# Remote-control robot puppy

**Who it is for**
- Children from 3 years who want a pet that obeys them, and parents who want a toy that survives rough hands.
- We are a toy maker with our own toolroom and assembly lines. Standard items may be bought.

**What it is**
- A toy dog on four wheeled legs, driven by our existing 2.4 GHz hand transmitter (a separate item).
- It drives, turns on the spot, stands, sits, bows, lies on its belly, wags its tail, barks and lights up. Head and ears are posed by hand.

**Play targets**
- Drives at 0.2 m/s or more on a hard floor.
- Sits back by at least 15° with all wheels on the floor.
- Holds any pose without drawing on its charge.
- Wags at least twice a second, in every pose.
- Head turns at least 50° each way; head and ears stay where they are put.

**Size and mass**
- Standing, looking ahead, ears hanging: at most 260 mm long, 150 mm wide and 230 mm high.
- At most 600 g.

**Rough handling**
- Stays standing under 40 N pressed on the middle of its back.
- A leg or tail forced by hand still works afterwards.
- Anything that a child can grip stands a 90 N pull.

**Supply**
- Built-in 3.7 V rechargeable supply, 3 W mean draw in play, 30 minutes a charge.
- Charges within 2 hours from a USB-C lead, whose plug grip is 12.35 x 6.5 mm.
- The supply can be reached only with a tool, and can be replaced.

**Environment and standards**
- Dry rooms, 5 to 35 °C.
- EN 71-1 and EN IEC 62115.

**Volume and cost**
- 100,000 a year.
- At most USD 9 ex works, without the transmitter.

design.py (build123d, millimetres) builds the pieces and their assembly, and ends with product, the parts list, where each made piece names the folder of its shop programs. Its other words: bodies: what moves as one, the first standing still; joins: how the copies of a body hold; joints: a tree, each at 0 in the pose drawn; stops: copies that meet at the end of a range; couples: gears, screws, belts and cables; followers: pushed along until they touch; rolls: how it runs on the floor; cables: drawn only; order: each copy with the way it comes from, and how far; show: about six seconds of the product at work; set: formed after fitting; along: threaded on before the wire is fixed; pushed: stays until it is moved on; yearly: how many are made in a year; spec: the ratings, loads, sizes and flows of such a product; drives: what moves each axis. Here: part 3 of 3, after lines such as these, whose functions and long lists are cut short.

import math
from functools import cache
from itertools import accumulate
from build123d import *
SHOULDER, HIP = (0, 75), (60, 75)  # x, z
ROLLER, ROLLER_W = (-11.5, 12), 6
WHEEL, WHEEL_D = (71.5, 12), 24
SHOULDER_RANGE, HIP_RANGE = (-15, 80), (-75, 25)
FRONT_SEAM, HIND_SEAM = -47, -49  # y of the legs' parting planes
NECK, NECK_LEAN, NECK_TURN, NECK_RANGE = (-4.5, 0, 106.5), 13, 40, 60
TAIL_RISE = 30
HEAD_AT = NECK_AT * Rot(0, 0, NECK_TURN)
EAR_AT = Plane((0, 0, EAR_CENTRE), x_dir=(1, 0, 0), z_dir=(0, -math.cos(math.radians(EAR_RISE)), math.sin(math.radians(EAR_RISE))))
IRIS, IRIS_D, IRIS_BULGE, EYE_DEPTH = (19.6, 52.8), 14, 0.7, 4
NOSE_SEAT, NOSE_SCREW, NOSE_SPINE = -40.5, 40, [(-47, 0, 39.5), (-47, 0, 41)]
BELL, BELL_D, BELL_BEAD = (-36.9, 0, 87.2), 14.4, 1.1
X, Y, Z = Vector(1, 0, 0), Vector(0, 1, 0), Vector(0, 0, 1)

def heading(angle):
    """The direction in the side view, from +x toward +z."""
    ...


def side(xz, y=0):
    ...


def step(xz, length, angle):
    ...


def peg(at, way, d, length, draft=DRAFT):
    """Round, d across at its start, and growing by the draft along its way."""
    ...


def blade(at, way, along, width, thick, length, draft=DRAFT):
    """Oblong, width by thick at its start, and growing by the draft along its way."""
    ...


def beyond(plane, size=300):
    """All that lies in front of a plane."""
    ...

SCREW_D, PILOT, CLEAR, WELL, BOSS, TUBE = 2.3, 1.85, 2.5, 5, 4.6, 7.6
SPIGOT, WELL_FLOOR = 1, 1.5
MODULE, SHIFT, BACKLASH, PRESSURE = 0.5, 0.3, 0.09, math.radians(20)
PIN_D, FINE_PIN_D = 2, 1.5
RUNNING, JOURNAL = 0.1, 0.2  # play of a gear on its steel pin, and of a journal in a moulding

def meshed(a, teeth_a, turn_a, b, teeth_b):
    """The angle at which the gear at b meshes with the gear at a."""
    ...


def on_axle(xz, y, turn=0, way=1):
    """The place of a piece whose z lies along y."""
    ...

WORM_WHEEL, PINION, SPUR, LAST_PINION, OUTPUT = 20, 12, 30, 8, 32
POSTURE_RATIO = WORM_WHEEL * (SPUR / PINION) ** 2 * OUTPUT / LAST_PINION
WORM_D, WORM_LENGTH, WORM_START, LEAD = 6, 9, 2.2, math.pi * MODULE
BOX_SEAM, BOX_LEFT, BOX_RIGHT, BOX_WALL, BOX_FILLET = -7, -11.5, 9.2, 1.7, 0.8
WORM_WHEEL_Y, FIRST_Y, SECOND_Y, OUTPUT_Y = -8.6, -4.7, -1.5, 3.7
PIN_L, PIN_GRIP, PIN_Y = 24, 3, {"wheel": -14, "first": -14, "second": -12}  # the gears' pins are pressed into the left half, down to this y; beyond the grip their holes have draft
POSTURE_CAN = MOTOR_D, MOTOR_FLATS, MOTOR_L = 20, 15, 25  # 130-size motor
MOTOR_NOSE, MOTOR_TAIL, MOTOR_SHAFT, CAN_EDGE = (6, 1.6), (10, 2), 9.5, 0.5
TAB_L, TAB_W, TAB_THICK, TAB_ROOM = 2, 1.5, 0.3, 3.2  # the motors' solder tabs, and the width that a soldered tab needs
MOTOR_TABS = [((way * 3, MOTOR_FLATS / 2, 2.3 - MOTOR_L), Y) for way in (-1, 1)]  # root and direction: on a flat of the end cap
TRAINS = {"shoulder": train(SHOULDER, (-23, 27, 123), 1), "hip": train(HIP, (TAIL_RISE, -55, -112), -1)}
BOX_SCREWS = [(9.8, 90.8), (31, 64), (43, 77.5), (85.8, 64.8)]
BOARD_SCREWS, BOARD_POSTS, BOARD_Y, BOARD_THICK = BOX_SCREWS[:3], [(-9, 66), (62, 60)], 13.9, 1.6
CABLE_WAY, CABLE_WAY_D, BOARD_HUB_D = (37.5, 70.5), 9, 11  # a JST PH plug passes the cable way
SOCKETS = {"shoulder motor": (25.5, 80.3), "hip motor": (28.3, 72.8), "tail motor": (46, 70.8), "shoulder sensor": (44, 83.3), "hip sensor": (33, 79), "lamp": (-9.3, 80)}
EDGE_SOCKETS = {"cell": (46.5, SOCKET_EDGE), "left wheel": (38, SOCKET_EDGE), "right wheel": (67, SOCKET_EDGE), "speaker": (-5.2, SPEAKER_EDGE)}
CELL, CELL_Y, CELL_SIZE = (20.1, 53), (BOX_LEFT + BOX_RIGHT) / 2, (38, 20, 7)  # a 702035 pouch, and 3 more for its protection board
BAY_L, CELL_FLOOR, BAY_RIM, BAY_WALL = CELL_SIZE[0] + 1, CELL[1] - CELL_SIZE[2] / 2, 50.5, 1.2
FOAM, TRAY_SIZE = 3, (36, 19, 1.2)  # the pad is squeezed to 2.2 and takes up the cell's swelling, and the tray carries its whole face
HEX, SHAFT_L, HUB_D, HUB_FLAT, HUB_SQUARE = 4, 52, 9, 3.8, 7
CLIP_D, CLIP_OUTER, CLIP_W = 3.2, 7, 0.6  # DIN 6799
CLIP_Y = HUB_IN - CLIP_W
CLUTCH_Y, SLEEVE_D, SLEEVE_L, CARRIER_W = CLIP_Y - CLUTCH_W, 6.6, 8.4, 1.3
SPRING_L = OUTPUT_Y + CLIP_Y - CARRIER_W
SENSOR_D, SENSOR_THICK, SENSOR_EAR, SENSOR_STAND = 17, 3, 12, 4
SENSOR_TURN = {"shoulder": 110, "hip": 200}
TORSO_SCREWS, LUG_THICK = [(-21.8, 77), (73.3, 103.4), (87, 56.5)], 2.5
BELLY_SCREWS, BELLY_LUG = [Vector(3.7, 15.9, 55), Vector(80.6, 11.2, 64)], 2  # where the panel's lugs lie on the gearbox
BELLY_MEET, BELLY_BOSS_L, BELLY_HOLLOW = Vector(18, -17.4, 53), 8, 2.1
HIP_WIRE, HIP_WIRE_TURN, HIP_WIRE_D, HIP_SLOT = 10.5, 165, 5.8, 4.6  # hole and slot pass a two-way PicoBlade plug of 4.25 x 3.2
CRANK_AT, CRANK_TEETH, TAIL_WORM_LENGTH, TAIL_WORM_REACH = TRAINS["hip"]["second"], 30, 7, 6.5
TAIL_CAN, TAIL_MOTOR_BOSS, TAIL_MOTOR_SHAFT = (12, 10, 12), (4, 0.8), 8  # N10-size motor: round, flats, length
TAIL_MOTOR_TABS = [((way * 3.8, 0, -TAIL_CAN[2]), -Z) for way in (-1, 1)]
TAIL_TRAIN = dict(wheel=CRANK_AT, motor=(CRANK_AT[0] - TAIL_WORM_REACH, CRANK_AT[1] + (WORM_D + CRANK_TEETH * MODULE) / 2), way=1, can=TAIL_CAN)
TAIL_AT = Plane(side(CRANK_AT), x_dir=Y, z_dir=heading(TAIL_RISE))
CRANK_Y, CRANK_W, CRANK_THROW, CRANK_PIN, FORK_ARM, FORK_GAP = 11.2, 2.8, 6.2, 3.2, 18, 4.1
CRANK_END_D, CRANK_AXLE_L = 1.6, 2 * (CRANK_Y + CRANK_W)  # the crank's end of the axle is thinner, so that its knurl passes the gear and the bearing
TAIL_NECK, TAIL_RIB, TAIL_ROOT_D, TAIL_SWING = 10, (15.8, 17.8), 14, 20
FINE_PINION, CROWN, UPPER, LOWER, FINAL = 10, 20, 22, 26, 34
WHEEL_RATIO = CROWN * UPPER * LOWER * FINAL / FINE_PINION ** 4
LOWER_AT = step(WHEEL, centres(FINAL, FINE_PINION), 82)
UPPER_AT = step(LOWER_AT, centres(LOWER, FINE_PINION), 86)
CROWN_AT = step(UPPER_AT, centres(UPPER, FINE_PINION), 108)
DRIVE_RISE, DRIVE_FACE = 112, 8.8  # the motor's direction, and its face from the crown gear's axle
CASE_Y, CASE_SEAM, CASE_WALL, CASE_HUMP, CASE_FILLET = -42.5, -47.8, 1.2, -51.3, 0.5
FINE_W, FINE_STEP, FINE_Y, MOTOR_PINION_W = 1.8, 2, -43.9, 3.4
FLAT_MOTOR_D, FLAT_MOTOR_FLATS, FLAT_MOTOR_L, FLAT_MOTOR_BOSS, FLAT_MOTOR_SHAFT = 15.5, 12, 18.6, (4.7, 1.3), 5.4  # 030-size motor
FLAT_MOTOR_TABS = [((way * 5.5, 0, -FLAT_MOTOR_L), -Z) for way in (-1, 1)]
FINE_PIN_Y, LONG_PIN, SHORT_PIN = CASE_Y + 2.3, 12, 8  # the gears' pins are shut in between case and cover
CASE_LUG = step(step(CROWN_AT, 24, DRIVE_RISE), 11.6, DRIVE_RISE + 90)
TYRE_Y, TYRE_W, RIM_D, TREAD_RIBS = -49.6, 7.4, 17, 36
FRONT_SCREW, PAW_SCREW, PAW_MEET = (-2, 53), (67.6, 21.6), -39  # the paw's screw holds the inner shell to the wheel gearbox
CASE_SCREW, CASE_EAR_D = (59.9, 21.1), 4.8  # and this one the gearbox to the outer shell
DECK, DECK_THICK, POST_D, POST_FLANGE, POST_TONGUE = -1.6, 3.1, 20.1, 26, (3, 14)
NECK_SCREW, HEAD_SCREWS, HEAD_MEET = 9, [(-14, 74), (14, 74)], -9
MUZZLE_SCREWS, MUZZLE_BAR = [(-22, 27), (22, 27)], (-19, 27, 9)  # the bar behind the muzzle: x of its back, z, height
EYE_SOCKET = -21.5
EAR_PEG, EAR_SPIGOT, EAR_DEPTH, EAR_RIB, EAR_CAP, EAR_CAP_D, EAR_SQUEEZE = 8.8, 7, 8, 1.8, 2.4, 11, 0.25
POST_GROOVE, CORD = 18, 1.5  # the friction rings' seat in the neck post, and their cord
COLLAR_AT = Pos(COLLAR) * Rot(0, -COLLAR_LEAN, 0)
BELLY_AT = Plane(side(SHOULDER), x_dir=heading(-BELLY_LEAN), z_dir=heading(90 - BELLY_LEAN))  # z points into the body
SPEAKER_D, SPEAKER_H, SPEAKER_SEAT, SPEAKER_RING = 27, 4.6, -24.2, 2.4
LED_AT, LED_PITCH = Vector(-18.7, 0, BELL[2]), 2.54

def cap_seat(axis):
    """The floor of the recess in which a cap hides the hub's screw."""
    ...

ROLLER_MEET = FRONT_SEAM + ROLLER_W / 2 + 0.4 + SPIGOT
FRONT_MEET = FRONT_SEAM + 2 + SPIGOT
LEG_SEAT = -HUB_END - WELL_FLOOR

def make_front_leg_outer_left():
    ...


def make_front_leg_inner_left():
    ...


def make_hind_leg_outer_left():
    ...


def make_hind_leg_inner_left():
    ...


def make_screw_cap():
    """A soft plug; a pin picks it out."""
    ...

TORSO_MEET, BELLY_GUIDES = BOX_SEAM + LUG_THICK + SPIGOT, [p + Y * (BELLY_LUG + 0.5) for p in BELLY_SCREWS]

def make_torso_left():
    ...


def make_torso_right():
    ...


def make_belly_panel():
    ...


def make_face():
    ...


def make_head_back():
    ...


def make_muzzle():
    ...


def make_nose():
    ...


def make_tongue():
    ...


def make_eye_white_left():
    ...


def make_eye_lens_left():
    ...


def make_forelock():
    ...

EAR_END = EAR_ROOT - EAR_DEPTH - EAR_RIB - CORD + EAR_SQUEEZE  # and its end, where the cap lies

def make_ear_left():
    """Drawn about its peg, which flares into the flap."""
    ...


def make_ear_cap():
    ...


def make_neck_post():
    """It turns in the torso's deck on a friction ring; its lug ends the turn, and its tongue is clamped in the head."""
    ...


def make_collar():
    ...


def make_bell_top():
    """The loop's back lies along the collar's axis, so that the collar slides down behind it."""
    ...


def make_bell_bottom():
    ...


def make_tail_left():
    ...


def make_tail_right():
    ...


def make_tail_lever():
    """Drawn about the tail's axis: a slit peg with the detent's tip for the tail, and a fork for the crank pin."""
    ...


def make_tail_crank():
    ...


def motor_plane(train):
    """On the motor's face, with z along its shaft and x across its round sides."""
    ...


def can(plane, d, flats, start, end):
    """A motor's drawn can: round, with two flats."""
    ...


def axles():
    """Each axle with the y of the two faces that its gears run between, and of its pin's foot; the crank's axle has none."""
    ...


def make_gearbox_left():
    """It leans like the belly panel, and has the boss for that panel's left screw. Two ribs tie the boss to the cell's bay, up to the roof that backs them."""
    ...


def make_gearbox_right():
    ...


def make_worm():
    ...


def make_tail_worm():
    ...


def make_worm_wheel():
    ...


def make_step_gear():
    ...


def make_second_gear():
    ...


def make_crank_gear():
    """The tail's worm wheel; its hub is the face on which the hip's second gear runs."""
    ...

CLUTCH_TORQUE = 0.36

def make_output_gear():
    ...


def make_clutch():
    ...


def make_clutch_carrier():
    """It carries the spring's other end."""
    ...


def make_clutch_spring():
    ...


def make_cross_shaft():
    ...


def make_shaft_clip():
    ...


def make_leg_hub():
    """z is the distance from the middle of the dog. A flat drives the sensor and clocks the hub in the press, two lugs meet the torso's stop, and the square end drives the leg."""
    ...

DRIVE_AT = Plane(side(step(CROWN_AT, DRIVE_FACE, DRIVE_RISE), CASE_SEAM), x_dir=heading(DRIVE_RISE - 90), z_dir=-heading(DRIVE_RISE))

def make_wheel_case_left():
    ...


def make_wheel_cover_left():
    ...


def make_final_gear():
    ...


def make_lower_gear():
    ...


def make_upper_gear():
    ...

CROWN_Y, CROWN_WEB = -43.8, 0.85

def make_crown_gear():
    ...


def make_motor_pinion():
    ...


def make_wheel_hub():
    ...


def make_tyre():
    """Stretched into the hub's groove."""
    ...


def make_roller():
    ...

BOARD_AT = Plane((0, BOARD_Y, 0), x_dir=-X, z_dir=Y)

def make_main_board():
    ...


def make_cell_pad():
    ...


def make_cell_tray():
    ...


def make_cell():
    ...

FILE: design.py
def motor_can(d, flats, length, nose, tail, shaft_d, tabs):
    with BuildPart() as motor:
        add([can(Plane.XY, d, flats, -length, 0), peg((0, 0, 0), Z, *nose, 0), peg(-Z * length, -Z, *tail, 0)])
        add([blade(root, way, X, TAB_W, TAB_THICK, TAB_L, 0) for root, way in tabs])
        add(peg(-Z * (length - 1), Z, shaft_d + 0.06, length + 3, 0), mode=Mode.SUBTRACT)
    return motor.part


@cache
def make_posture_motor():
    return motor_can(*POSTURE_CAN, MOTOR_NOSE, MOTOR_TAIL, PIN_D, MOTOR_TABS)


@cache
def make_tail_motor():
    return motor_can(*TAIL_CAN, TAIL_MOTOR_BOSS, TAIL_MOTOR_BOSS, FINE_PIN_D, TAIL_MOTOR_TABS)


@cache
def make_wheel_motor():
    return motor_can(FLAT_MOTOR_D, FLAT_MOTOR_FLATS, FLAT_MOTOR_L, FLAT_MOTOR_BOSS, FLAT_MOTOR_BOSS, FINE_PIN_D, FLAT_MOTOR_TABS)


def pin(d, length, start=0):
    with BuildPart() as part:
        add(peg(Z * start, Z, d, length, 0))
        chamfer(part.edges().filter_by(GeomType.CIRCLE), d / 10)
    return part.part


def axle_profile(length, step_at=None):
    """Radius and height from end to end; beyond step_at it is drawn down for the crank."""
    r, point = PIN_D / 2, PIN_D / 10
    end = CRANK_END_D / 2 if step_at else r
    cone = [(r, step_at - 0.35), (end, step_at)] if step_at else []
    return [(0, 0), (r - point, 0), (r, point), *cone, (end, length - point), (end - point, length), (0, length)]


def axle(profile):
    with BuildPart() as part:
        with BuildSketch(Plane.XZ):
            Polygon(*profile, align=None)
        revolve(axis=Axis.Z)
    return part.part


# The axles are knurled where gears, hubs and the crank are pressed on: from and to, along each. Each goes on from its own end, so no bore passes another's knurl
WHEEL_AXLE_L, WHEEL_AXLE_Y = 18, CASE_Y - RUNNING
CRANK_PROFILE, WHEEL_PROFILE = axle_profile(CRANK_AXLE_L, CRANK_AXLE_L - CRANK_W), axle_profile(WHEEL_AXLE_L)
CRANK_KNURLS = [(CRANK_AXLE_L / 2 + WORM_WHEEL_Y, CRANK_AXLE_L / 2 + SECOND_Y - 1), (CRANK_AXLE_L - CRANK_W, CRANK_AXLE_L)]
WHEEL_KNURLS = [(WHEEL_AXLE_Y - FINE_Y, WHEEL_AXLE_Y - FINE_Y + FINE_STEP + FINE_W), (WHEEL_AXLE_Y - TYRE_Y, WHEEL_AXLE_Y - TYRE_Y + TYRE_W)]


@cache
def make_crank_axle():
    return axle(CRANK_PROFILE)


@cache
def make_wheel_axle():
    return axle(WHEEL_PROFILE)


def screw(length):
    with BuildPart() as part:
        with BuildSketch(Plane.XZ):
            Polygon((0, -length), (0.25, -length), (SCREW_D / 2, 1.85 - length), (SCREW_D / 2, 0), (2.2, 0), (2.2, 1.1), (1.45, 1.9), (0, 1.9), align=None)
        revolve(axis=Axis.Z)
        add([blade(Z * 0.8, Z, along, 1.4, 0.45, 1.5, 0) + blade(Z * 1.3, Z, along, 2.4, 0.45, 1, 0) for along in (X, Y)], mode=Mode.SUBTRACT)
    return part.part


def o_ring(bore, cord):
    with BuildPart() as ring:
        Torus((bore + cord) / 2, cord / 2)
    return ring.part


@cache
def make_sensor():
    with BuildPart() as case:
        with BuildSketch():
            Circle(SENSOR_D / 2)
            with Locations((SENSOR_EAR / 2, 0)):
                SlotCenterToCenter(SENSOR_EAR, 5.4)
            with Locations((SENSOR_EAR, 0)):
                Circle(CLEAR / 2, mode=Mode.SUBTRACT)
            Circle(HUB_D / 2 + 1.3, mode=Mode.SUBTRACT)
        extrude(amount=SENSOR_THICK)
        add(peg((SENSOR_EAR, 0, 1.5), Z, 5.6, 3, 0), mode=Mode.SUBTRACT)
        add(peg(Z, Z, HUB_D + 4.2, 1.1, 0), mode=Mode.SUBTRACT)
    return case.part

@cache
def make_sensor_rotor():
    with BuildPart() as rotor:
        add([peg(Z * 0.1, Z, HUB_D + 2.5, SENSOR_THICK - 0.1, 0), peg(Z * 1.05, Z, HUB_D + 4.1, 1, 0)])
        add(peg(-Z, Z, HUB_D + 0.05, 6, 0) - beyond(Plane(X * (HUB_FLAT + 0.03), z_dir=X)), mode=Mode.SUBTRACT)
    return rotor.part


@cache
def make_speaker():
    with BuildPart() as speaker:
        with BuildSketch(Plane.XZ):
            Polygon((0, 1), (5, 1), (11.5, 0), (SPEAKER_D / 2, 0), (SPEAKER_D / 2, 2.2), (8, 3), (8, SPEAKER_H), (0, SPEAKER_H), align=None)
        revolve(axis=Axis.Z)
    return speaker.part


@cache
def make_lamp():
    with BuildPart() as lamp:
        add([peg((0, 0, 0), Z, 3.8, 1, 0), peg(Z, Z, 3, 2.7, 0), Pos(0, 0, 3.7) * Solid.make_sphere(1.5)])
        add([blade(X * way * LED_PITCH / 2, -Z, X, 0.5, 0.5, 4, 0) for way in (-1, 1)])
    return lamp.part


def mirrored(make):
    """The right-hand twin of a left piece."""
    with BuildPart() as twin:
        add(make().mirror(Plane.XZ))
    return twin.part


def make_front_leg_outer_right():
    return mirrored(make_front_leg_outer_left)


def make_front_leg_inner_right():
    return mirrored(make_front_leg_inner_left)


def make_hind_leg_outer_right():
    return mirrored(make_hind_leg_outer_left)


def make_hind_leg_inner_right():
    return mirrored(make_hind_leg_inner_left)


def make_wheel_case_right():
    return mirrored(make_wheel_case_left)


def make_wheel_cover_right():
    return mirrored(make_wheel_cover_left)


def make_eye_white_right():
    return mirrored(make_eye_white_left)


def make_eye_lens_right():
    return mirrored(make_eye_lens_left)


def make_ear_right():
    return mirrored(make_ear_left)


# ---- Places. Copies are numbered shoulder before hip, and left before right.
SIDES = (-1, 1)
SHOULDER_TRAIN, HIP_TRAIN = BOTH_TRAINS = tuple(TRAINS.values())
EARS_AT = [HEAD_AT * Plane(EAR_AT.origin, x_dir=X, z_dir=(0, -way * EAR_AT.z_dir.Y, EAR_AT.z_dir.Z)).location for way in SIDES]
DRIVES_AT = [Plane(DRIVE_AT.origin - Y * (1 + way) * CASE_SEAM, x_dir=DRIVE_AT.x_dir, z_dir=DRIVE_AT.z_dir) for way in SIDES]
SENSOR_Y = BOX_LEFT - BOX_WALL - SENSOR_STAND


def facing(at, way):
    """The place of a screw or pin whose z lies along way."""
    return Plane(at, z_dir=way).location


def limb(xz, y, way, turn=0, out=1):
    """A place in the left (way = -1) or right leg, from its y in the left one; z points outward, or inward if out = -1."""
    return on_axle(xz, -way * y, turn, way * out)


def set_in_mesh(train):
    """The angles at which a posture train's gears stand."""
    second = meshed(train["axis"], OUTPUT, 0, train["second"], LAST_PINION)
    first = meshed(train["second"], SPUR, second, train["first"], PINION)
    return dict(second=second, first=first, wheel=meshed(train["first"], SPUR, first, train["wheel"], PINION))


def worm_at(train, teeth, turn):
    """The place of a worm whose groove takes a tooth of its wheel, which stands at this turn."""
    (x, z), (face, level) = train["wheel"], train["motor"]
    above = math.copysign(1, level - z)
    groove = abs(x - face) - WORM_START + train["way"] * teeth * MODULE / 2 * math.radians(90 - above * turn)
    return motor_plane(train).location * Pos(0, 0, WORM_START) * Rot(0, 0, -90 * above * train["way"] - 360 * groove / LEAD)


def gear_at(train, axle, y):
    return on_axle(train[axle], y, set_in_mesh(train)[axle])


LOWER_TURN = meshed(WHEEL, FINAL, 0, LOWER_AT, FINE_PINION)
UPPER_TURN = meshed(LOWER_AT, LOWER, LOWER_TURN, UPPER_AT, FINE_PINION)
CROWN_TURN = meshed(UPPER_AT, UPPER, UPPER_TURN, CROWN_AT, FINE_PINION)
PINION_TURN = ((CROWN_TURN - DRIVE_RISE) * CROWN + 180) / FINE_PINION

if __name__ == "__main__":
    here, bell, short, long = Pos(0, 0, 0), Pos(BELL), screw(7), screw(8)
    pinion_at = [p.location * Pos(0, 0, FLAT_MOTOR_SHAFT - MOTOR_PINION_W) * Rot(0, 0, way * (90 + PINION_TURN)) for p, way in zip(DRIVES_AT, SIDES)]
    motor_shaft, flat_motor_shaft = pin(PIN_D, MOTOR_L + MOTOR_SHAFT - 1.1, 1.1 - MOTOR_L), pin(FINE_PIN_D, FLAT_MOTOR_L + FLAT_MOTOR_SHAFT - 1.1, 1.1 - FLAT_MOTOR_L)
    tail_motor_shaft = pin(FINE_PIN_D, TAIL_CAN[2] + TAIL_MOTOR_SHAFT - 1.1, 1.1 - TAIL_CAN[2])
    gear_pin, short_pin, long_pin, ear_ring = pin(PIN_D, PIN_L), pin(FINE_PIN_D, SHORT_PIN), pin(FINE_PIN_D, LONG_PIN), o_ring(EAR_SPIGOT, CORD)
    assembly = Compound(children=[
        here * make_torso_left(),  # Torso left-1
        here * make_torso_right(),  # Torso right-1
        *[facing(side(p, TORSO_MEET + WELL_FLOOR), Y) * long for p in TORSO_SCREWS],  # Torso screw
        BELLY_AT.location * make_belly_panel(),  # Belly panel-1
        *[facing(p + Y * BELLY_LUG, Y) * short for p in BELLY_SCREWS],  # Belly screw
        facing(BELLY_MEET - BELLY_AT.z_dir * WELL_FLOOR, -BELLY_AT.z_dir) * short,  # Belly screw-3
        BELLY_AT.offset(SPEAKER_SEAT).location * make_speaker(),  # Speaker-1
        Plane(LED_AT, x_dir=Z, z_dir=-X).location * make_lamp(),  # Lamp-1
        COLLAR_AT * make_collar(),  # Collar-1
        bell * make_bell_top(),  # Bell top-1
        bell * make_bell_bottom(),  # Bell bottom-1
        BELLY_AT.location * make_gearbox_left(),  # Gearbox left-1
        here * make_gearbox_right(),  # Gearbox right-1
        *[facing(side(p, BOX_SEAM - SPIGOT - WELL_FLOOR), -Y) * long for p in BOX_SCREWS],  # Gearbox screw
        *[motor_plane(t).location * make_posture_motor() for t in BOTH_TRAINS],  # Posture motor
        *[motor_plane(t).location * motor_shaft for t in BOTH_TRAINS],  # Posture motor shaft
        *[worm_at(t, WORM_WHEEL, set_in_mesh(t)["wheel"]) * make_worm() for t in BOTH_TRAINS],  # Worm
        *[gear_at(t, "wheel", WORM_WHEEL_Y) * make_worm_wheel() for t in BOTH_TRAINS],  # Worm wheel
        *[gear_at(t, "first", FIRST_Y) * make_step_gear() for t in BOTH_TRAINS],  # Step gear
        *[gear_at(t, "second", SECOND_Y) * make_second_gear() for t in BOTH_TRAINS],  # Second gear
        *[on_axle(p, foot) * gear_pin for p, _, _, foot in axles() if foot],  # Gear pin
        motor_plane(TAIL_TRAIN).location * make_tail_motor(),  # Tail motor-1
        motor_plane(TAIL_TRAIN).location * tail_motor_shaft,  # Tail motor shaft-1
        worm_at(TAIL_TRAIN, CRANK_TEETH, 0) * make_tail_worm(),  # Tail worm-1
        on_axle(CRANK_AT, WORM_WHEEL_Y) * make_crank_gear(),  # Crank gear-1
        on_axle(CRANK_AT, -CRANK_AXLE_L / 2) * make_crank_axle(),  # Crank axle-1
        on_axle(CRANK_AT, CRANK_Y, TAIL_RISE) * make_tail_crank(),  # Tail crank-1
        *[on_axle(p, OUTPUT_Y) * make_output_gear() for p in (SHOULDER, HIP)],  # Output gear
        *[on_axle(p, CLUTCH_Y) * make_clutch() for p in (SHOULDER, HIP)],  # Clutch
        *[on_axle(p, OUTPUT_Y - SPRING_L) * make_clutch_spring() for p in (SHOULDER, HIP)],  # Clutch spring
        *[on_axle(p, -CLIP_Y) * make_clutch_carrier() for p in (SHOULDER, HIP)],  # Clutch carrier
        *[on_axle(p, way * CLIP_Y, 0, way) * make_shaft_clip() for p in (SHOULDER, HIP) for way in SIDES],  # Shaft clip
        *[on_axle(p, 0) * make_cross_shaft() for p in (SHOULDER, HIP)],  # Cross shaft
        *[on_axle(p, 0, 0, way) * make_leg_hub() for p in (SHOULDER, HIP) for way in SIDES],  # Leg hub
        *[on_axle(t["axis"], SENSOR_Y, SENSOR_TURN[name], -1) * make_sensor() for name, t in TRAINS.items()],  # Angle sensor
        *[on_axle(p, SENSOR_Y, 0, -1) * make_sensor_rotor() for p in (SHOULDER, HIP)],  # Angle sensor rotor
        *[on_axle(step(t["axis"], SENSOR_EAR, SENSOR_TURN[name]), SENSOR_Y - SENSOR_THICK / 2, 0, -1) * short for name, t in TRAINS.items()],  # Sensor screw
        Pos(side(CELL, CELL_Y)) * make_cell(),  # Cell-1
        Pos(side(CELL, CELL_Y) + Z * CELL_SIZE[2] / 2) * make_cell_pad(),  # Cell pad-1
        Pos(CELL[0], CELL_Y, CELL_FLOOR - TRAY_SIZE[2]) * make_cell_tray(),  # Cell tray-1
        BOARD_AT.location * make_main_board(),  # Main board-1
        *[on_axle(p, BOARD_Y + BOARD_THICK) * short for p in BOARD_SCREWS],  # Board screw
        here * make_front_leg_outer_left(),  # Front leg outer left-1
        here * make_front_leg_inner_left(),  # Front leg inner left-1
        here * make_front_leg_outer_right(),  # Front leg outer right-1
        here * make_front_leg_inner_right(),  # Front leg inner right-1
        *[limb(ROLLER, FRONT_SEAM, way) * make_roller() for way in SIDES],  # Roller
        *[limb(ROLLER, ROLLER_MEET + WELL_FLOOR, way, out=-1) * long for way in SIDES],  # Roller screw
        *[limb(FRONT_SCREW, FRONT_MEET + WELL_FLOOR, way, out=-1) * long for way in SIDES],  # Front leg screw
        *[limb(p, LEG_SEAT - WELL_FLOOR, way) * long for p in (SHOULDER, HIP) for way in SIDES],  # Hub screw
        *[limb(p, cap_seat(p).Y, way) * make_screw_cap() for p in (SHOULDER, HIP) for way in SIDES],  # Screw cap
        here * make_hind_leg_outer_left(),  # Hind leg outer left-1
        here * make_hind_leg_inner_left(),  # Hind leg inner left-1
        here * make_hind_leg_outer_right(),  # Hind leg outer right-1
        here * make_hind_leg_inner_right(),  # Hind leg inner right-1
        *[limb(PAW_SCREW, PAW_MEET + WELL_FLOOR, way, out=-1) * short for way in SIDES],  # Paw screw
        *[limb(CASE_SCREW, CASE_SEAM + CASE_WALL, way, out=-1) * long for way in SIDES],  # Case screw
        *[limb(CASE_LUG, CASE_Y + WELL_FLOOR, way, out=-1) * long for way in SIDES],  # Thigh screw
        here * make_wheel_case_left(),  # Wheel case left-1
        here * make_wheel_case_right(),  # Wheel case right-1
        here * make_wheel_cover_left(),  # Wheel cover left-1
        here * make_wheel_cover_right(),  # Wheel cover right-1
        *[p.location * make_wheel_motor() for p in DRIVES_AT],  # Wheel motor
        *[p.location * flat_motor_shaft for p in DRIVES_AT],  # Wheel motor shaft
        *[at * make_motor_pinion() for at in pinion_at],  # Motor pinion
        *[limb(CROWN_AT, CROWN_Y, way, CROWN_TURN) * make_crown_gear() for way in SIDES],  # Crown gear
        *[limb(UPPER_AT, FINE_Y - 2 * FINE_STEP - FINE_W, way, UPPER_TURN, -1) * make_upper_gear() for way in SIDES],  # Upper gear
        *[limb(LOWER_AT, FINE_Y - FINE_STEP - FINE_W, way, LOWER_TURN, -1) * make_lower_gear() for way in SIDES],  # Lower gear
        *[limb(WHEEL, FINE_Y, way) * make_final_gear() for way in SIDES],  # Final gear
        *[limb(p, FINE_PIN_Y, way) * long_pin for way in SIDES for p in (CROWN_AT, UPPER_AT)],  # Long pin
        *[limb(LOWER_AT, FINE_PIN_Y, way) * short_pin for way in SIDES],  # Short pin
        *[limb(WHEEL, WHEEL_AXLE_Y, way) * make_wheel_axle() for way in SIDES],  # Wheel axle
        *[limb(WHEEL, TYRE_Y, way) * make_wheel_hub() for way in SIDES],  # Wheel hub
        *[limb(WHEEL, TYRE_Y, way) * make_tyre() for way in SIDES],  # Tyre
        here * make_tail_left(),  # Tail left-1
        here * make_tail_right(),  # Tail right-1
        TAIL_AT.location * make_tail_lever(),  # Tail lever-1
        HEAD_AT * make_neck_post(),  # Neck post-1
        HEAD_AT * Pos(0, 0, DECK - DECK_THICK / 2) * o_ring(POST_GROOVE, CORD),  # Neck ring-1
        HEAD_AT * facing((POST_TONGUE[0] / 2 + WELL_FLOOR, 0, NECK_SCREW), X) * screw(10),  # Neck screw-1
        HEAD_AT * make_face(),  # Face-1
        HEAD_AT * make_head_back(),  # Head back-1
        *[HEAD_AT * facing((HEAD_MEET + SPIGOT + WELL_FLOOR, y, z), X) * long for y, z in HEAD_SCREWS],  # Head screw
        HEAD_AT * make_muzzle(),  # Muzzle-1
        *[HEAD_AT * facing((MUZZLE_BAR[0], y, z), X) * long for y, z in MUZZLE_SCREWS],  # Muzzle screw
        HEAD_AT * make_nose(),  # Nose-1
        HEAD_AT * facing((NOSE_SEAT + WELL_FLOOR, 0, NOSE_SCREW), X) * long,  # Nose screw-1
        HEAD_AT * make_tongue(),  # Tongue-1
        HEAD_AT * make_eye_white_left(),  # Eye white left-1
        HEAD_AT * make_eye_white_right(),  # Eye white right-1
        HEAD_AT * make_eye_lens_left(),  # Eye lens left-1
        HEAD_AT * make_eye_lens_right(),  # Eye lens right-1
        *[HEAD_AT * facing((EYE_SOCKET + WELL_FLOOR, way * IRIS[0], IRIS[1]), X) * long for way in SIDES],  # Eye screw
        HEAD_AT * make_forelock(),  # Forelock-1
        EARS_AT[0] * make_ear_left(),  # Ear left-1
        EARS_AT[1] * make_ear_right(),  # Ear right-1
        *[at * Pos(0, 0, EAR_END + (CORD - EAR_SQUEEZE) / 2) * ear_ring for at in EARS_AT],  # Ear ring
        *[at * Pos(0, 0, EAR_END) * make_ear_cap() for at in EARS_AT],  # Ear cap
        *[at * facing(Z * (EAR_END - EAR_CAP), -Z) * long for at in EARS_AT],  # Ear screw
    ])


# ---- The product
TURQUOISE, NAVY, WHITE, BLACK, NATURAL = "#6cc8bc plastic", "#2c4260 plastic", "#f4f4f2 plastic", "#111111 plastic", "#eeeadc plastic"
HANDS = ("left", "right")
MADE = [("ABS", TURQUOISE, ["Torso left", "Torso right", "Face", "Head back", "Tail left", "Tail right",
                            *(f"{name} {hand}" for name in ("Front leg outer", "Front leg inner", "Hind leg outer", "Hind leg inner", "Wheel case", "Wheel cover") for hand in HANDS)]),
        ("ABS", NAVY, ["Ear left", "Ear right", "Forelock"]),
        ("ABS", WHITE, ["Muzzle", "Belly panel", "Eye white left", "Eye white right", "Gearbox left", "Gearbox right", "Cell tray"]),
        ("ABS", BLACK, ["Nose", "Eye lens left", "Eye lens right"]),
        ("ABS", "#d01015 plastic", ["Tongue"]),
        ("PC", "#9ab030 plastic", ["Collar"]),
        ("PC", "#e0d840 plastic", ["Bell top", "Bell bottom"]),
        ("acetal (POM)", WHITE, ["Roller", "Wheel hub", "Leg hub", "Neck post", "Ear cap", "Tail lever", "Worm", "Tail worm", "Step gear", "Second gear", "Clutch", "Upper gear", "Final gear"]),
        ("PA6", NATURAL, ["Worm wheel", "Crank gear", "Output gear", "Clutch carrier", "Tail crank", "Motor pinion", "Crown gear", "Lower gear"]),
        ("TPE", "black rubber", ["Tyre"]),
        ("TPE", "#6cc8bc rubber", ["Screw cap"]),
        ("cold-heading steel C10C", "steel", ["Crank axle", "Wheel axle"]),
        ("foam", "dark grey foam", ["Cell pad"]),
        ("free-cutting steel 11SMnPb30", "steel", ["Cross shaft"]),
        ("spring steel", "steel", ["Clutch spring"]),
        ("FR4", "green plastic", ["Main board"])]
STAKED = ["Belly panel"]  # once the speaker is in
STANDARD = {"TAPPING 2.3x7": ["Belly screw", "Sensor screw", "Board screw", "Paw screw"], "TAPPING 2.3x10": ["Neck screw"],
            "TAPPING 2.3x8": [f"{name} screw" for name in ("Torso", "Gearbox", "Roller", "Front leg", "Hub", "Case", "Thigh", "Head", "Muzzle", "Nose", "Eye", "Ear")],
            f"ISO2338 2x{PIN_L}": ["Gear pin"], f"ISO2338 1.5x{LONG_PIN}": ["Long pin"], f"ISO2338 1.5x{SHORT_PIN}": ["Short pin"], f"DIN6799 {CLIP_D}": ["Shaft clip"],
            f"ORING {POST_GROOVE}x{CORD}": ["Neck ring"], f"ORING {EAR_SPIGOT}x{CORD}": ["Ear ring"], "LED 3": ["Lamp"]}
MOTOR_OPTIONS = "knurled shaft, suppressed by a 100 nF capacitor in its end cap"  # across the brushes
POSTURE_MOTOR, WHEEL_MOTOR = f"130-size brushed DC motor 3.7 V 1 W, 12000 rpm, {MOTOR_OPTIONS}", f"030-size brushed DC motor 3.7 V 0.6 W, 12000 rpm, {MOTOR_OPTIONS}"
TAIL_MOTOR, SENSOR = f"N10-size brushed DC motor 3.7 V 0.3 W, 7000 rpm, {MOTOR_OPTIONS}", "hollow-shaft rotary potentiometer 10k, 9 mm D bore"
UNITS = {"Posture motor": (POSTURE_MOTOR, "steel", 17), "Posture motor shaft": (POSTURE_MOTOR, "steel", 0.8), "Wheel motor": (WHEEL_MOTOR, "steel", 11), "Wheel motor shaft": (WHEEL_MOTOR, "steel", 0.3),
         "Tail motor": (TAIL_MOTOR, "steel", 4), "Tail motor shaft": (TAIL_MOTOR, "steel", 0.3),
         "Angle sensor": (SENSOR, "black plastic", 1), "Angle sensor rotor": (SENSOR, "white plastic", 0.3), "Speaker": ("speaker 27 mm 8 ohm 0.5 W", "steel", 5.5),
         "Cell": ("high-rate lithium polymer pouch cell 702035 3.7 V 400 mAh 15C, 38 long with its 5 A protection circuit and thermistor", "aluminium", 11)}


def copies(name, *numbers):
    return [f"{name}-{n}" for n in numbers]


def each(number, *names):
    return [f"{name}-{number}" for name in names]


def hinge(name, on, at, axis=Y, **more):
    return {"name": name, "type": "hinge", "on": on, "moves": name, "at": at, "axis": axis, **more}


def put(way, travel, *names):
    return {"put": list(names), "from": way, "travel": travel}


def group(name, first, *steps):
    return {"group": name, "steps": [{"put": first}, *steps]}


VOLTS, SUPPLY_OHMS, BRIDGE_OHMS = 3.7, 0.25, 0.4  # the supply's resistance: cell, protection, plug, fuse and MOSFET
TRIP_VOLTS, POSTURE_SHUNT, WHEEL_SHUNT = 0.2, 0.2, 0.47  # a bridge chops the current at this drop across its shunt: 1 A and 0.43 A


def geared(rated, ratio, passed, torque_per_amp, ohms, idle_amps, shunt=0):
    """What a motor gives at its joint through its driver and its gears: the speed at the rated torque, and the torque at a stall."""
    per_amp, loop_ohms = torque_per_amp * ratio * passed, ohms + SUPPLY_OHMS + BRIDGE_OHMS + shunt
    speed = (VOLTS - (idle_amps + rated / per_amp) * loop_ohms) / torque_per_amp / ratio
    most_amps = TRIP_VOLTS / shunt if shunt else VOLTS / loop_ohms
    return {"rated": rated, "peak": round((most_amps - idle_amps) * per_amp, 3), "speed": round(math.degrees(speed))}


POSTURE_DRIVE = geared(0.3, POSTURE_RATIO, 0.37, 0.0028, 1.6, 0.15, POSTURE_SHUNT)  # getting up from the floor asks 0.13
POSTURE_DRIVE["peak"] = min(POSTURE_DRIVE["peak"], CLUTCH_TORQUE)  # the motor gives 0.44 at its current limit, down to a cell of 3 V, so the clutch slips first
WHEEL_DRIVE = geared(0.02, WHEEL_RATIO, 0.65, 0.0028, 3, 0.06, WHEEL_SHUNT)
TAIL_DRIVE = geared(0.004, CRANK_TEETH, 0.35, 0.0045, 14, 0.03)  # at the crank; wagging twice a second asks 0.002
bodies, joins, joints, couples, drives, order = {"frame": ["Torso left-1"]}, [], [], [], [], []

for n, (name, train), span, leg in zip((1, 2), TRAINS.items(), (SHOULDER_RANGE, HIP_RANGE), ("Front", "Hind")):
    motor, hubs = motor_plane(train), (2 * n - 1, 2 * n)
    bodies[name] = [*each(n, "Cross shaft", "Output gear", "Clutch", "Clutch carrier", "Clutch spring", "Angle sensor rotor"),
                    *(one for piece in ("Shaft clip", "Leg hub", "Hub screw", "Screw cap") for one in copies(piece, *hubs)),
                    *(f"{leg} leg {shell} {hand}-1" for shell in ("outer", "inner") for hand in HANDS)]
    joints.append(hinge(name, "frame", side(train["axis"]), range=span))
    stages = [("second", f"Second gear-{n}", OUTPUT / LAST_PINION), ("first", f"Step gear-{n}", SPUR / PINION), ("wheel", f"Worm wheel-{n}", SPUR / PINION)]
    last, last_gear = name, f"Output gear-{n}"
    for stage, wheel, ratio in stages:
        body = f"{name} {stage} axle"
        bodies[body] = [wheel]
        joints.append(hinge(body, "frame", side(train[stage])))
        couples.append({"follows": body, "drive": last, "ratio": -ratio, "between": [wheel, last_gear]})
        last, last_gear = body, wheel
    bodies[f"{name} rotor"] = each(n, "Posture motor shaft", "Worm")
    joints.append(hinge(f"{name} rotor", "frame", motor.origin, motor.z_dir))
    couples.append({"follows": f"{name} rotor", "drive": last, "ratio": WORM_WHEEL, "between": [f"Worm-{n}", last_gear]})
    joins.append([f"Worm-{n}", f"Posture motor shaft-{n}", "press"])
    joins += [[one, f"Cross shaft-{n}", "press"] for one in (f"Clutch-{n}", *copies("Leg hub", *hubs))]
    joins += [[cap, f"{leg} leg outer {hand}-1", "press"] for cap, hand in zip(copies("Screw cap", *hubs), HANDS)]
    drives.append({"joint": name, "by": each(n, "Posture motor", "Posture motor shaft"), **POSTURE_DRIVE})
    order.append(group(f"{name} shaft", [f"Cross shaft-{n}"], put(-X, 8, f"Shaft clip-{hubs[1]}"),
                       *(put(-Y, 45, one) for one in each(n, "Clutch", "Output gear", "Clutch spring", "Clutch carrier")), put(-X, 8, f"Shaft clip-{hubs[0]}")))
    order.append(group(f"{name} motor", each(n, "Posture motor", "Posture motor shaft"), put(motor.z_dir, 12, f"Worm-{n}")))
bodies["shoulder"] += [*copies("Roller screw", 1, 2), *copies("Front leg screw", 1, 2)]
joins += [[one, "Gearbox left-1", "press"] for one in copies("Gear pin", *range(1, 6))]

TAIL_MOTOR_AT = motor_plane(TAIL_TRAIN)
bodies["crank"], bodies["tail rotor"] = each(1, "Crank axle", "Crank gear", "Tail crank"), each(1, "Tail motor shaft", "Tail worm")
joints += [hinge("crank", "frame", side(CRANK_AT)), hinge("tail rotor", "frame", TAIL_MOTOR_AT.origin, TAIL_MOTOR_AT.z_dir)]
couples.append({"follows": "tail rotor", "drive": "crank", "ratio": -CRANK_TEETH, "between": ["Tail worm-1", "Crank gear-1"]})
drives.append({"joint": "crank", "by": each(1, "Tail motor", "Tail motor shaft"), **TAIL_DRIVE})

for n, way, hand, drive in zip((1, 2), SIDES, HANDS, DRIVES_AT):
    out, case, cover, pins = Y * way, f"Wheel case {hand}-1", f"Wheel cover {hand}-1", [*copies("Long pin", 2 * n - 1, 2 * n), f"Short pin-{n}"]
    bodies["hip"] += [case, cover, *pins, *each(n, "Wheel motor", "Case screw", "Paw screw", "Thigh screw")]
    bodies[f"{hand} roller"], bodies[f"{hand} wheel"] = [f"Roller-{n}"], each(n, "Wheel hub", "Tyre", "Wheel axle", "Final gear")
    joints += [hinge(f"{hand} roller", "shoulder", side(ROLLER, -way * FRONT_SEAM)), hinge(f"{hand} wheel", "hip", side(WHEEL, -way * TYRE_Y))]
    last, last_gear = f"{hand} wheel", f"Final gear-{n}"
    for wheel, at, teeth in (("Lower gear", LOWER_AT, FINAL), ("Upper gear", UPPER_AT, LOWER), ("Crown gear", CROWN_AT, UPPER)):
        body = f"{hand} {wheel.lower()}"
        bodies[body] = [f"{wheel}-{n}"]
        joints.append(hinge(body, "hip", side(at, -way * CASE_SEAM)))
        couples.append({"follows": body, "drive": last, "ratio": -teeth / FINE_PINION, "between": [f"{wheel}-{n}", last_gear]})
        last, last_gear = body, f"{wheel}-{n}"
    bodies[f"{hand} rotor"] = each(n, "Wheel motor shaft", "Motor pinion")
    joints.append(hinge(f"{hand} rotor", "hip", drive.origin, drive.z_dir))
    couples.append({"follows": f"{hand} rotor", "drive": last, "ratio": -way * CROWN / FINE_PINION, "between": [f"Motor pinion-{n}", last_gear]})
    joins += [[*each(n, a, b), "press"] for a, b in (("Motor pinion", "Wheel motor shaft"), ("Final gear", "Wheel axle"), ("Wheel hub", "Wheel axle"))]
    drives.append({"joint": f"{hand} wheel", "by": each(n, "Wheel motor", "Wheel motor shaft"), **WHEEL_DRIVE})
    ear = Plane(EARS_AT[n - 1])
    bodies[f"{hand} ear"] = [f"Ear {hand}-1", *each(n, "Ear ring", "Ear cap", "Ear screw")]
    joints.append(hinge(f"{hand} ear", "neck", ear.offset(EAR_END).origin, ear.z_dir, holds_by=[f"Ear ring-{n}", "Face-1"]))
    order += [group(f"{hand} motor", each(n, "Wheel motor", "Wheel motor shaft"), put(drive.z_dir, 8, f"Motor pinion-{n}")),
              group(f"{hand} axle", [f"Wheel axle-{n}"], put(-out, 8, f"Final gear-{n}")),
              group(f"{hand} wheel", [f"Wheel hub-{n}"], put(out, 10, f"Tyre-{n}")),
              group(f"{hand} wheel drive", [case], put(out, 12, *pins), *(put(out, 20, one) for one in (f"@{hand} axle", *each(n, "Lower gear", "Crown gear", "Upper gear"), f"@{hand} motor", cover, f"@{hand} wheel"))),
              group(f"{hand} hind leg", [f"Hind leg outer {hand}-1"], put(-out, 25, f"@{hand} wheel drive"), put(-out, 20, f"Case screw-{n}"),
                    put(-out, 15, f"Hind leg inner {hand}-1"), put(-out, 20, *each(n, "Paw screw", "Thigh screw"))),
              group(f"{hand} front leg", [f"Front leg outer {hand}-1"], put(-out, 12, f"Roller-{n}"), put(-out, 15, f"Front leg inner {hand}-1"), put(-out, 20, *each(n, "Roller screw", "Front leg screw"))),
              group(f"{hand} ear", [f"Ear {hand}-1"], *(put(-ear.z_dir, 10, one) for one in each(n, "Ear ring", "Ear cap", "Ear screw")))]

HEAD = Plane(HEAD_AT)
bodies["tail"] = each(1, "Tail left", "Tail right", "Tail lever")
bodies["neck"] = [*each(1, "Face", "Head back", "Neck post", "Neck ring", "Neck screw", "Muzzle", "Nose", "Nose screw", "Tongue", "Forelock"),
                  *(f"Eye {part} {hand}-1" for part in ("white", "lens") for hand in HANDS), *(f"{name} screw-{n}" for name in ("Head", "Muzzle", "Eye") for n in (1, 2))]
NECK_ENDS = (-NECK_RANGE - NECK_TURN, NECK_RANGE - NECK_TURN)
joints = [hinge("neck", "frame", NECK, HEAD.z_dir, range=NECK_ENDS, holds_by=["Neck ring-1", "Torso left-1"]), *joints,
          hinge("tail", "frame", TAIL_AT.offset(sum(TAIL_RIB) / 2).origin, TAIL_AT.z_dir, range=(-TAIL_SWING, TAIL_SWING))]
# The tail's weld is ultrasonic, and "glue" is solvent cement, but for the pad's own adhesive film
joins += [[*each(1, a, b), how] for a, b, how in (
    ("Tail worm", "Tail motor shaft", "press"), ("Crank gear", "Crank axle", "press"), ("Tail crank", "Crank axle", "press"), ("Tail left", "Tail right", "weld"), ("Tail lever", "Tail left", "press"),
    ("Forelock", "Face", "glue"), ("Tongue", "Muzzle", "glue"), ("Bell bottom", "Bell top", "glue"), ("Collar", "Torso left", "snap"), ("Collar", "Torso right", "snap"),
    ("Belly panel", "Speaker", "stake"), ("Cell tray", "Belly panel", "glue"), ("Cell pad", "Cell", "glue"))]
order += [group("crank gear", ["Crank axle-1"], put(-Y, 16, "Crank gear-1")),
          group("tail motor", each(1, "Tail motor", "Tail motor shaft"), put(TAIL_MOTOR_AT.z_dir, 10, "Tail worm-1")),
          group("cell", ["Cell-1"], put(Z, 5, "Cell pad-1")),
          group("belly", ["Belly panel-1"], put(BELLY_AT.z_dir, 15, "Speaker-1"), put(Z, 10, "Cell tray-1")),
          # The pressed pins and the left hubs hold every axle upright, so the right half drops over them all
          group("gearbox", ["Gearbox left-1"], put(Y, 25, *copies("Gear pin", *range(1, 6))), *(put(-Y, 12, *each(n, "Angle sensor", "Angle sensor rotor")) for n in (1, 2)),
                put(-Y, 10, *copies("Sensor screw", 1, 2)), put(-Y, 20, *copies("Leg hub", 1, 3)), *(put(Y, 30, f"@{name} motor") for name in ("shoulder", "hip", "tail")),
                put(Y, 25, *copies("Worm wheel", 1, 2)), put(Y, 25, "@crank gear"), put(Y, 25, *copies("Step gear", 1, 2)), put(Y, 25, *copies("Second gear", 1, 2)),
                put(Y, 45, "@shoulder shaft"), put(Y, 45, "@hip shaft"), put(Y, 40, "Gearbox right-1"), put(-Y, 15, *copies("Gearbox screw", 1, 2, 3, 4)),
                put(Y, 8, "Tail crank-1"), put(Y, 15, "Main board-1"), put(Y, 10, *copies("Board screw", 1, 2, 3)), put(Y, 20, *copies("Leg hub", 2, 4))),
          group("tail", ["Tail left-1"], put(Y, 8, "Tail right-1"), put(-TAIL_AT.z_dir, 8, "Tail lever-1")),
          group("neck post", ["Neck post-1"], {"put": ["Neck ring-1"], "in_place": "opened"}),
          group("muzzle", ["Muzzle-1"], put(-HEAD.x_dir, 15, "Nose-1", "Tongue-1"), put(HEAD.x_dir, 25, "Nose screw-1")),
          group("head", ["Face-1"], put(-HEAD.x_dir, 15, "Eye white left-1", "Eye white right-1"), put(-HEAD.x_dir, 18, "Eye lens left-1", "Eye lens right-1"), put(-HEAD.x_dir, 20, "@muzzle"),
                put(HEAD.x_dir, 25, *copies("Eye screw", 1, 2), *copies("Muzzle screw", 1, 2)), put(HEAD.z_dir, 12, "Forelock-1"),
                *(put(HEAD.x_dir, 30, f"@{hand} ear") for hand in HANDS), put(HEAD.x_dir, 40, "Head back-1"), put(HEAD.x_dir, 45, *copies("Head screw", 1, 2))),
          group("bell", ["Bell top-1"], put(-Z, 5, "Bell bottom-1")),
          {"put": ["Torso left-1"]}, put(Y, 70, "@gearbox"), put(Y, 30, "@tail"), put(Y, 30, "@neck post"), put(Y, 12, "@bell"), put(Y, 10, "Lamp-1"),
          put(Y, 45, "Torso right-1"), put(Y, 45, *copies("Torso screw", 1, 2, 3)),
          # The hind legs' plugs go in through the flanks; they, the cell and the speaker are plugged through the belly's opening
          *(put(Y * way, 10, f"@{hand} hind leg") for way, hand in zip(SIDES, HANDS)), *(put(Y * way, 32, f"Hub screw-{n}") for n, way in zip((3, 4), SIDES)),
          put(-Z, 25, "@cell"), put(-BELLY_AT.z_dir, 40, "@belly"), put(Y, 25, *copies("Belly screw", 1, 2)), put(-BELLY_AT.z_dir, 25, "Belly screw-3"),
          put(Plane(COLLAR_AT).z_dir, 40, "Collar-1"), put(HEAD.z_dir, 20, "@head"), put(HEAD.x_dir, 35, "Neck screw-1"),
          *(put(Y * way, 10, f"@{hand} front leg") for way, hand in zip(SIDES, HANDS)), *(put(Y * way, 32, f"Hub screw-{n}") for n, way in zip((1, 2), SIDES)),
          *(put(Y * way, 32, *copies("Screw cap", n, n + 2)) for n, way in zip((1, 2), SIDES))]


def fixed(*points):
    return [["frame", Vector(at), Vector(way)] for at, way in points]


BOARD_FACE = BOARD_Y + BOARD_THICK


def plugged(socket, high=4.5):
    return fixed(*((side(SOCKETS[socket], BOARD_FACE + up), -Y) for up in (high, 0.5)))

def plugged_below(socket, up=1.7, out=1):
    """Into a socket on the board's lower edge, whose plug stands out by so much."""
    return fixed(*((side(EDGE_SOCKETS[socket], BOARD_FACE + up) + Z * z, Z) for z in (-out, 3)))


def through_board(socket, turn, start, high=4.5):
    """From y = start along the cable way, and over in a half circle into a socket."""
    lane, end, top = step(CABLE_WAY, 2.8, turn), SOCKETS[socket], BOARD_FACE + high
    over = ((side(lane, top) + side(end, top)) / 2 + Y * 3.8, side(end) - side(lane))
    return fixed((side(lane, start), Y), (side(lane, top), Y), over) + plugged(socket, high)


def soldered(body, plane, tabs, away=None):
    """Where each of a motor's two wires starts; it leaves along its tab, or sideways."""
    return [[body, plane.from_local_coords(Vector(root) + way * (TAB_L - 0.3)), away or plane.from_local_coords(way) - plane.origin] for root, way in tabs]


def from_wheel(way):
    """Up the thigh, through the slot in the flank between the hub's lugs, and down in a slack loop."""
    hole = step(HIP, HIP_WIRE, HIP_WIRE_TURN)
    thigh = [(Vector(52, way * 49, 69.5), heading(150)), (side(hole, way * 43), -Y * way), (side(hole, way * 29), -Y * way)]
    return [["hip", at, along] for at, along in thigh] + fixed(((44.5, way * 25, 80), (-1, 0, 0)), ((40, way * 25, 72), -Z))


# Rails
#   VBUS   5 V, 0.3 A, from the USB-C socket to the charger (280 mA, with the cell's thermistor)
#   CELL   3.7 V from the protected cell, good for 6 A, on a JST XH plug of 3 A (BT1); it feeds VBAT through a 2.6 A resettable fuse
#   VBAT   0.8 A mean; 2.3 A with all five motors at their rated torque, 2 A with all stalled and chopped, and 3 A for the moment in which all start
#   VSW    behind the 4 A MOSFET that the slide switch works, which cuts all drives: the drivers, the amplifier and the regulator. At 3 A it is 2.75 V from a cell of 3.5 V,
#          where the flash works down to 2.7 and the drivers to 1.65
#   +3V0   3.0 V, 60 mA: controller, sound flash, radio, angle sensors and lamp
# Shoulder and hip motors: U5, a DRV8411 of 0.4 ohm and 4 A peak a bridge on a cooling pad, and JST PH plugs of 2 A (M1, M2); each takes 0.73 A at the rated torque, and is held to 1 A
# Wheel motors: U6, another DRV8411, and PicoBlade plugs of 1 A (M3, M4); each takes 0.34 A, and is held to 0.43 A
# Tail motor: Q2 and a PicoBlade plug (M5); it takes 0.11 A, and 0.25 A stalled, and wags for 3 s at a time
# Angle sensors on the controller's ADC (J2, J3); speaker on U7 (LS1); lamp on the controller (J4). The worms hold the poses, so there are no brakes.
# The controller cuts a drive after 1 s if its angle sensor stands still or its shunt stays at the limit, and at once on the drivers' fault line.
# Leads are AWG 22 from the cell, AWG 26 to the posture motors, AWG 30 from the sensors, and AWG 28 elsewhere. They end in keyed plugs, which are not drawn
INNER, OUTER, PH_HIGH = BOX_RIGHT + 0.5, BOX_LEFT - BOX_WALL, 7.5
PAIR, TRIPLE = ("red", "black"), ("red", "white", "black")
XH, PH, PICO = 2.5, 2, 1.25  # the plugs' pitches
# Each lead: its wires' diameter and colours, its way, the tabs at which its wires start, and the step from pin to pin of its plug
LEADS = [(1.3, ("white", "black", "red"), fixed(((34.5, 8.4, 50.3), Y - Z / 3), ((40.5, 15, 48), (1, 0.6, 0))) + plugged_below("cell", 3, 0.5), [], X * XH),
         (0.9, PAIR, fixed(((47.8, -3, 73.5), (-0.4, 0.5, -0.8)), ((40.5, 2.5, 71.5), (-0.9, 0.4, 0))) + through_board("shoulder motor", 165, INNER, PH_HIGH),
          soldered("frame", motor_plane(SHOULDER_TRAIN), MOTOR_TABS), -Z * PH),
         (0.9, PAIR, fixed(((42, -3, 69), (-0.7, 0.7, -0.1))) + through_board("hip motor", 235, INNER, PH_HIGH), soldered("frame", motor_plane(HIP_TRAIN), MOTOR_TABS), Z * PH),
         (0.8, PAIR, fixed(((53.6, 2, 95), (-0.2, 1, 0)), ((47, 6.5, 94), (-0.9, 0, -0.4)), ((38, 5, 81), (-0.1, 0, -1))) + through_board("tail motor", 310, INNER),
          soldered("frame", TAIL_MOTOR_AT, TAIL_MOTOR_TABS, Y + Z / 4), Z * PICO),
         (0.7, TRIPLE, fixed((side(step(SHOULDER, SENSOR_D / 2, 0), SENSOR_Y - 1.5), X), ((30, -20, 73), X)) + through_board("shoulder sensor", 20, OUTER), [], -X * PICO),
         (0.7, TRIPLE, fixed((side(step(HIP, SENSOR_D / 2, 160), SENSOR_Y - 1.5), heading(160)), ((42, -19, 76.5), (-0.9, 0, -0.4))) + through_board("hip sensor", 95, OUTER), [], -X * PICO),
         (0.8, PAIR, from_wheel(-1) + fixed(((45, -21.5, 53), (0.2, 0.3, -1)), ((46, -11, 45.8), (0, 1, -0.1)), ((42, 10, 46), (-0.3, 1, 0.2))) + plugged_below("left wheel"),
          soldered("hip", DRIVES_AT[0], FLAT_MOTOR_TABS), X * PICO),
         (0.8, PAIR, from_wheel(1) + fixed(((54, 25, 61.5), (1, 0, -0.3)), ((65, 23, 55), (0.5, -0.2, -1)), ((66.7, 20, 50.6), -Y)) + plugged_below("right wheel"),
          soldered("hip", DRIVES_AT[1], FLAT_MOTOR_TABS), X * PICO),
         (0.8, PAIR, fixed((BELLY_AT.from_local_coords((-3, 9, SPEAKER_SEAT + 3.3)), BELLY_AT.z_dir + Y), ((-17, 18, 68), Y - Z * 0.3), ((-13, 19.5, 59.5), (0.6, 0, -0.8)),
                           ((-8, 18, 54.3), (1, -0.2, 0))) + plugged_below("speaker"), [], -X * PICO),
         (0.8, PAIR, fixed(((-15.1, 8, BELL[2]), Y), ((-15.3, 18, 86), Y - Z * 0.2), ((-12.5, 23, 83), X - Z)) + plugged("lamp"),
          fixed(*((LED_AT + X * 3.6 + Z * way * LED_PITCH / 2, Y) for way in SIDES)), -X * PICO)]


def side_by_side(d, colours, points, tabs, pins):
    """The wires of one lead. They follow its bends, and twist evenly along it to meet their pins."""
    rows, frames, last = [tabs] if tabs else [], [], (tabs or points)[0][2].normalized()
    across = last.cross((tabs[1][1] - tabs[0][1]).cross(last) if tabs else Z).normalized()
    for body, at, way in points:
        way = way.normalized()
        across, last = across - (last + way) * across.dot(way) / (1 + last.dot(way)), way
        frames.append((body, at, way, across))
    twist, free = math.degrees(math.atan2(across.cross(pins).dot(last), across.dot(pins))), len(points) - 2
    for n, (body, at, way, across) in enumerate(frames):
        apart = across.rotate(Axis((0, 0, 0), way), twist * n / free) * d if n < free else pins
        rows.append([[body, at + apart * (k - (len(colours) - 1) / 2), way] for k in range(len(colours))])
    return [{"d": d, "finish": f"{colour} plastic", "through": list(wire)} for colour, wire in zip(colours, zip(*rows))]


cables = [wire for lead in LEADS for wire in side_by_side(*lead)]

product = {
    "name": "Remote-control robot puppy", "yearly": 100000,
    "pieces": {**{name: {"folder": name.lower().replace(" ", "_"), "material": material, "finish": finish, **({"set": True} if name in STAKED else {})}
                  for material, finish, names in MADE for name in names},
               **{name: {"bought": size} for size, names in STANDARD.items() for name in names},
               **{name: {"bought": unit, "finish": finish, "grams": grams} for name, (unit, finish, grams) in UNITS.items()}},
    "bodies": bodies, "joins": joins, "joints": joints, "couples": couples, "drives": drives, "order": order, "cables": cables,
    "stops": [{"joint": "neck", "at": end, "between": ["Neck post-1", f"Torso {hand}-1"]} for end, hand in zip(NECK_ENDS, HANDS)],
    "followers": [{"joint": "tail", "between": ["Tail lever-1", "Tail crank-1"], "pushed": True}],
    "rolls": {"along": -X, "wheels": [[f"{hand} {joint}", f"{name}-{n}"] for joint, name in (("wheel", "Tyre"), ("roller", "Roller")) for n, hand in zip((1, 2), HANDS)]},
    "show": [{"move": {"roll": 120, "neck": -NECK_TURN, "crank": 720}, "seconds": 1.5}, {"light": True, "move": {"shoulder": 60}, "seconds": 0.9},
             {"move": {"shoulder": 75, "hip": -60, "left ear": 40, "right ear": -40}, "seconds": 1}, {"move": {"shoulder": 0}, "seconds": 1.1},
             {"move": {"hip": 0, "left ear": 0, "right ear": 0}, "seconds": 0.9}, {"move": {"crank": 1440}, "seconds": 1.2, "steady": True}, {"move": {"roll": 0, "neck": 0}, "seconds": 1.3}],
    "spec": {"grams": 520, "size": [None, None, 200], "volts": VOLTS, "watts": 3, "run_hours": 0.5},
}
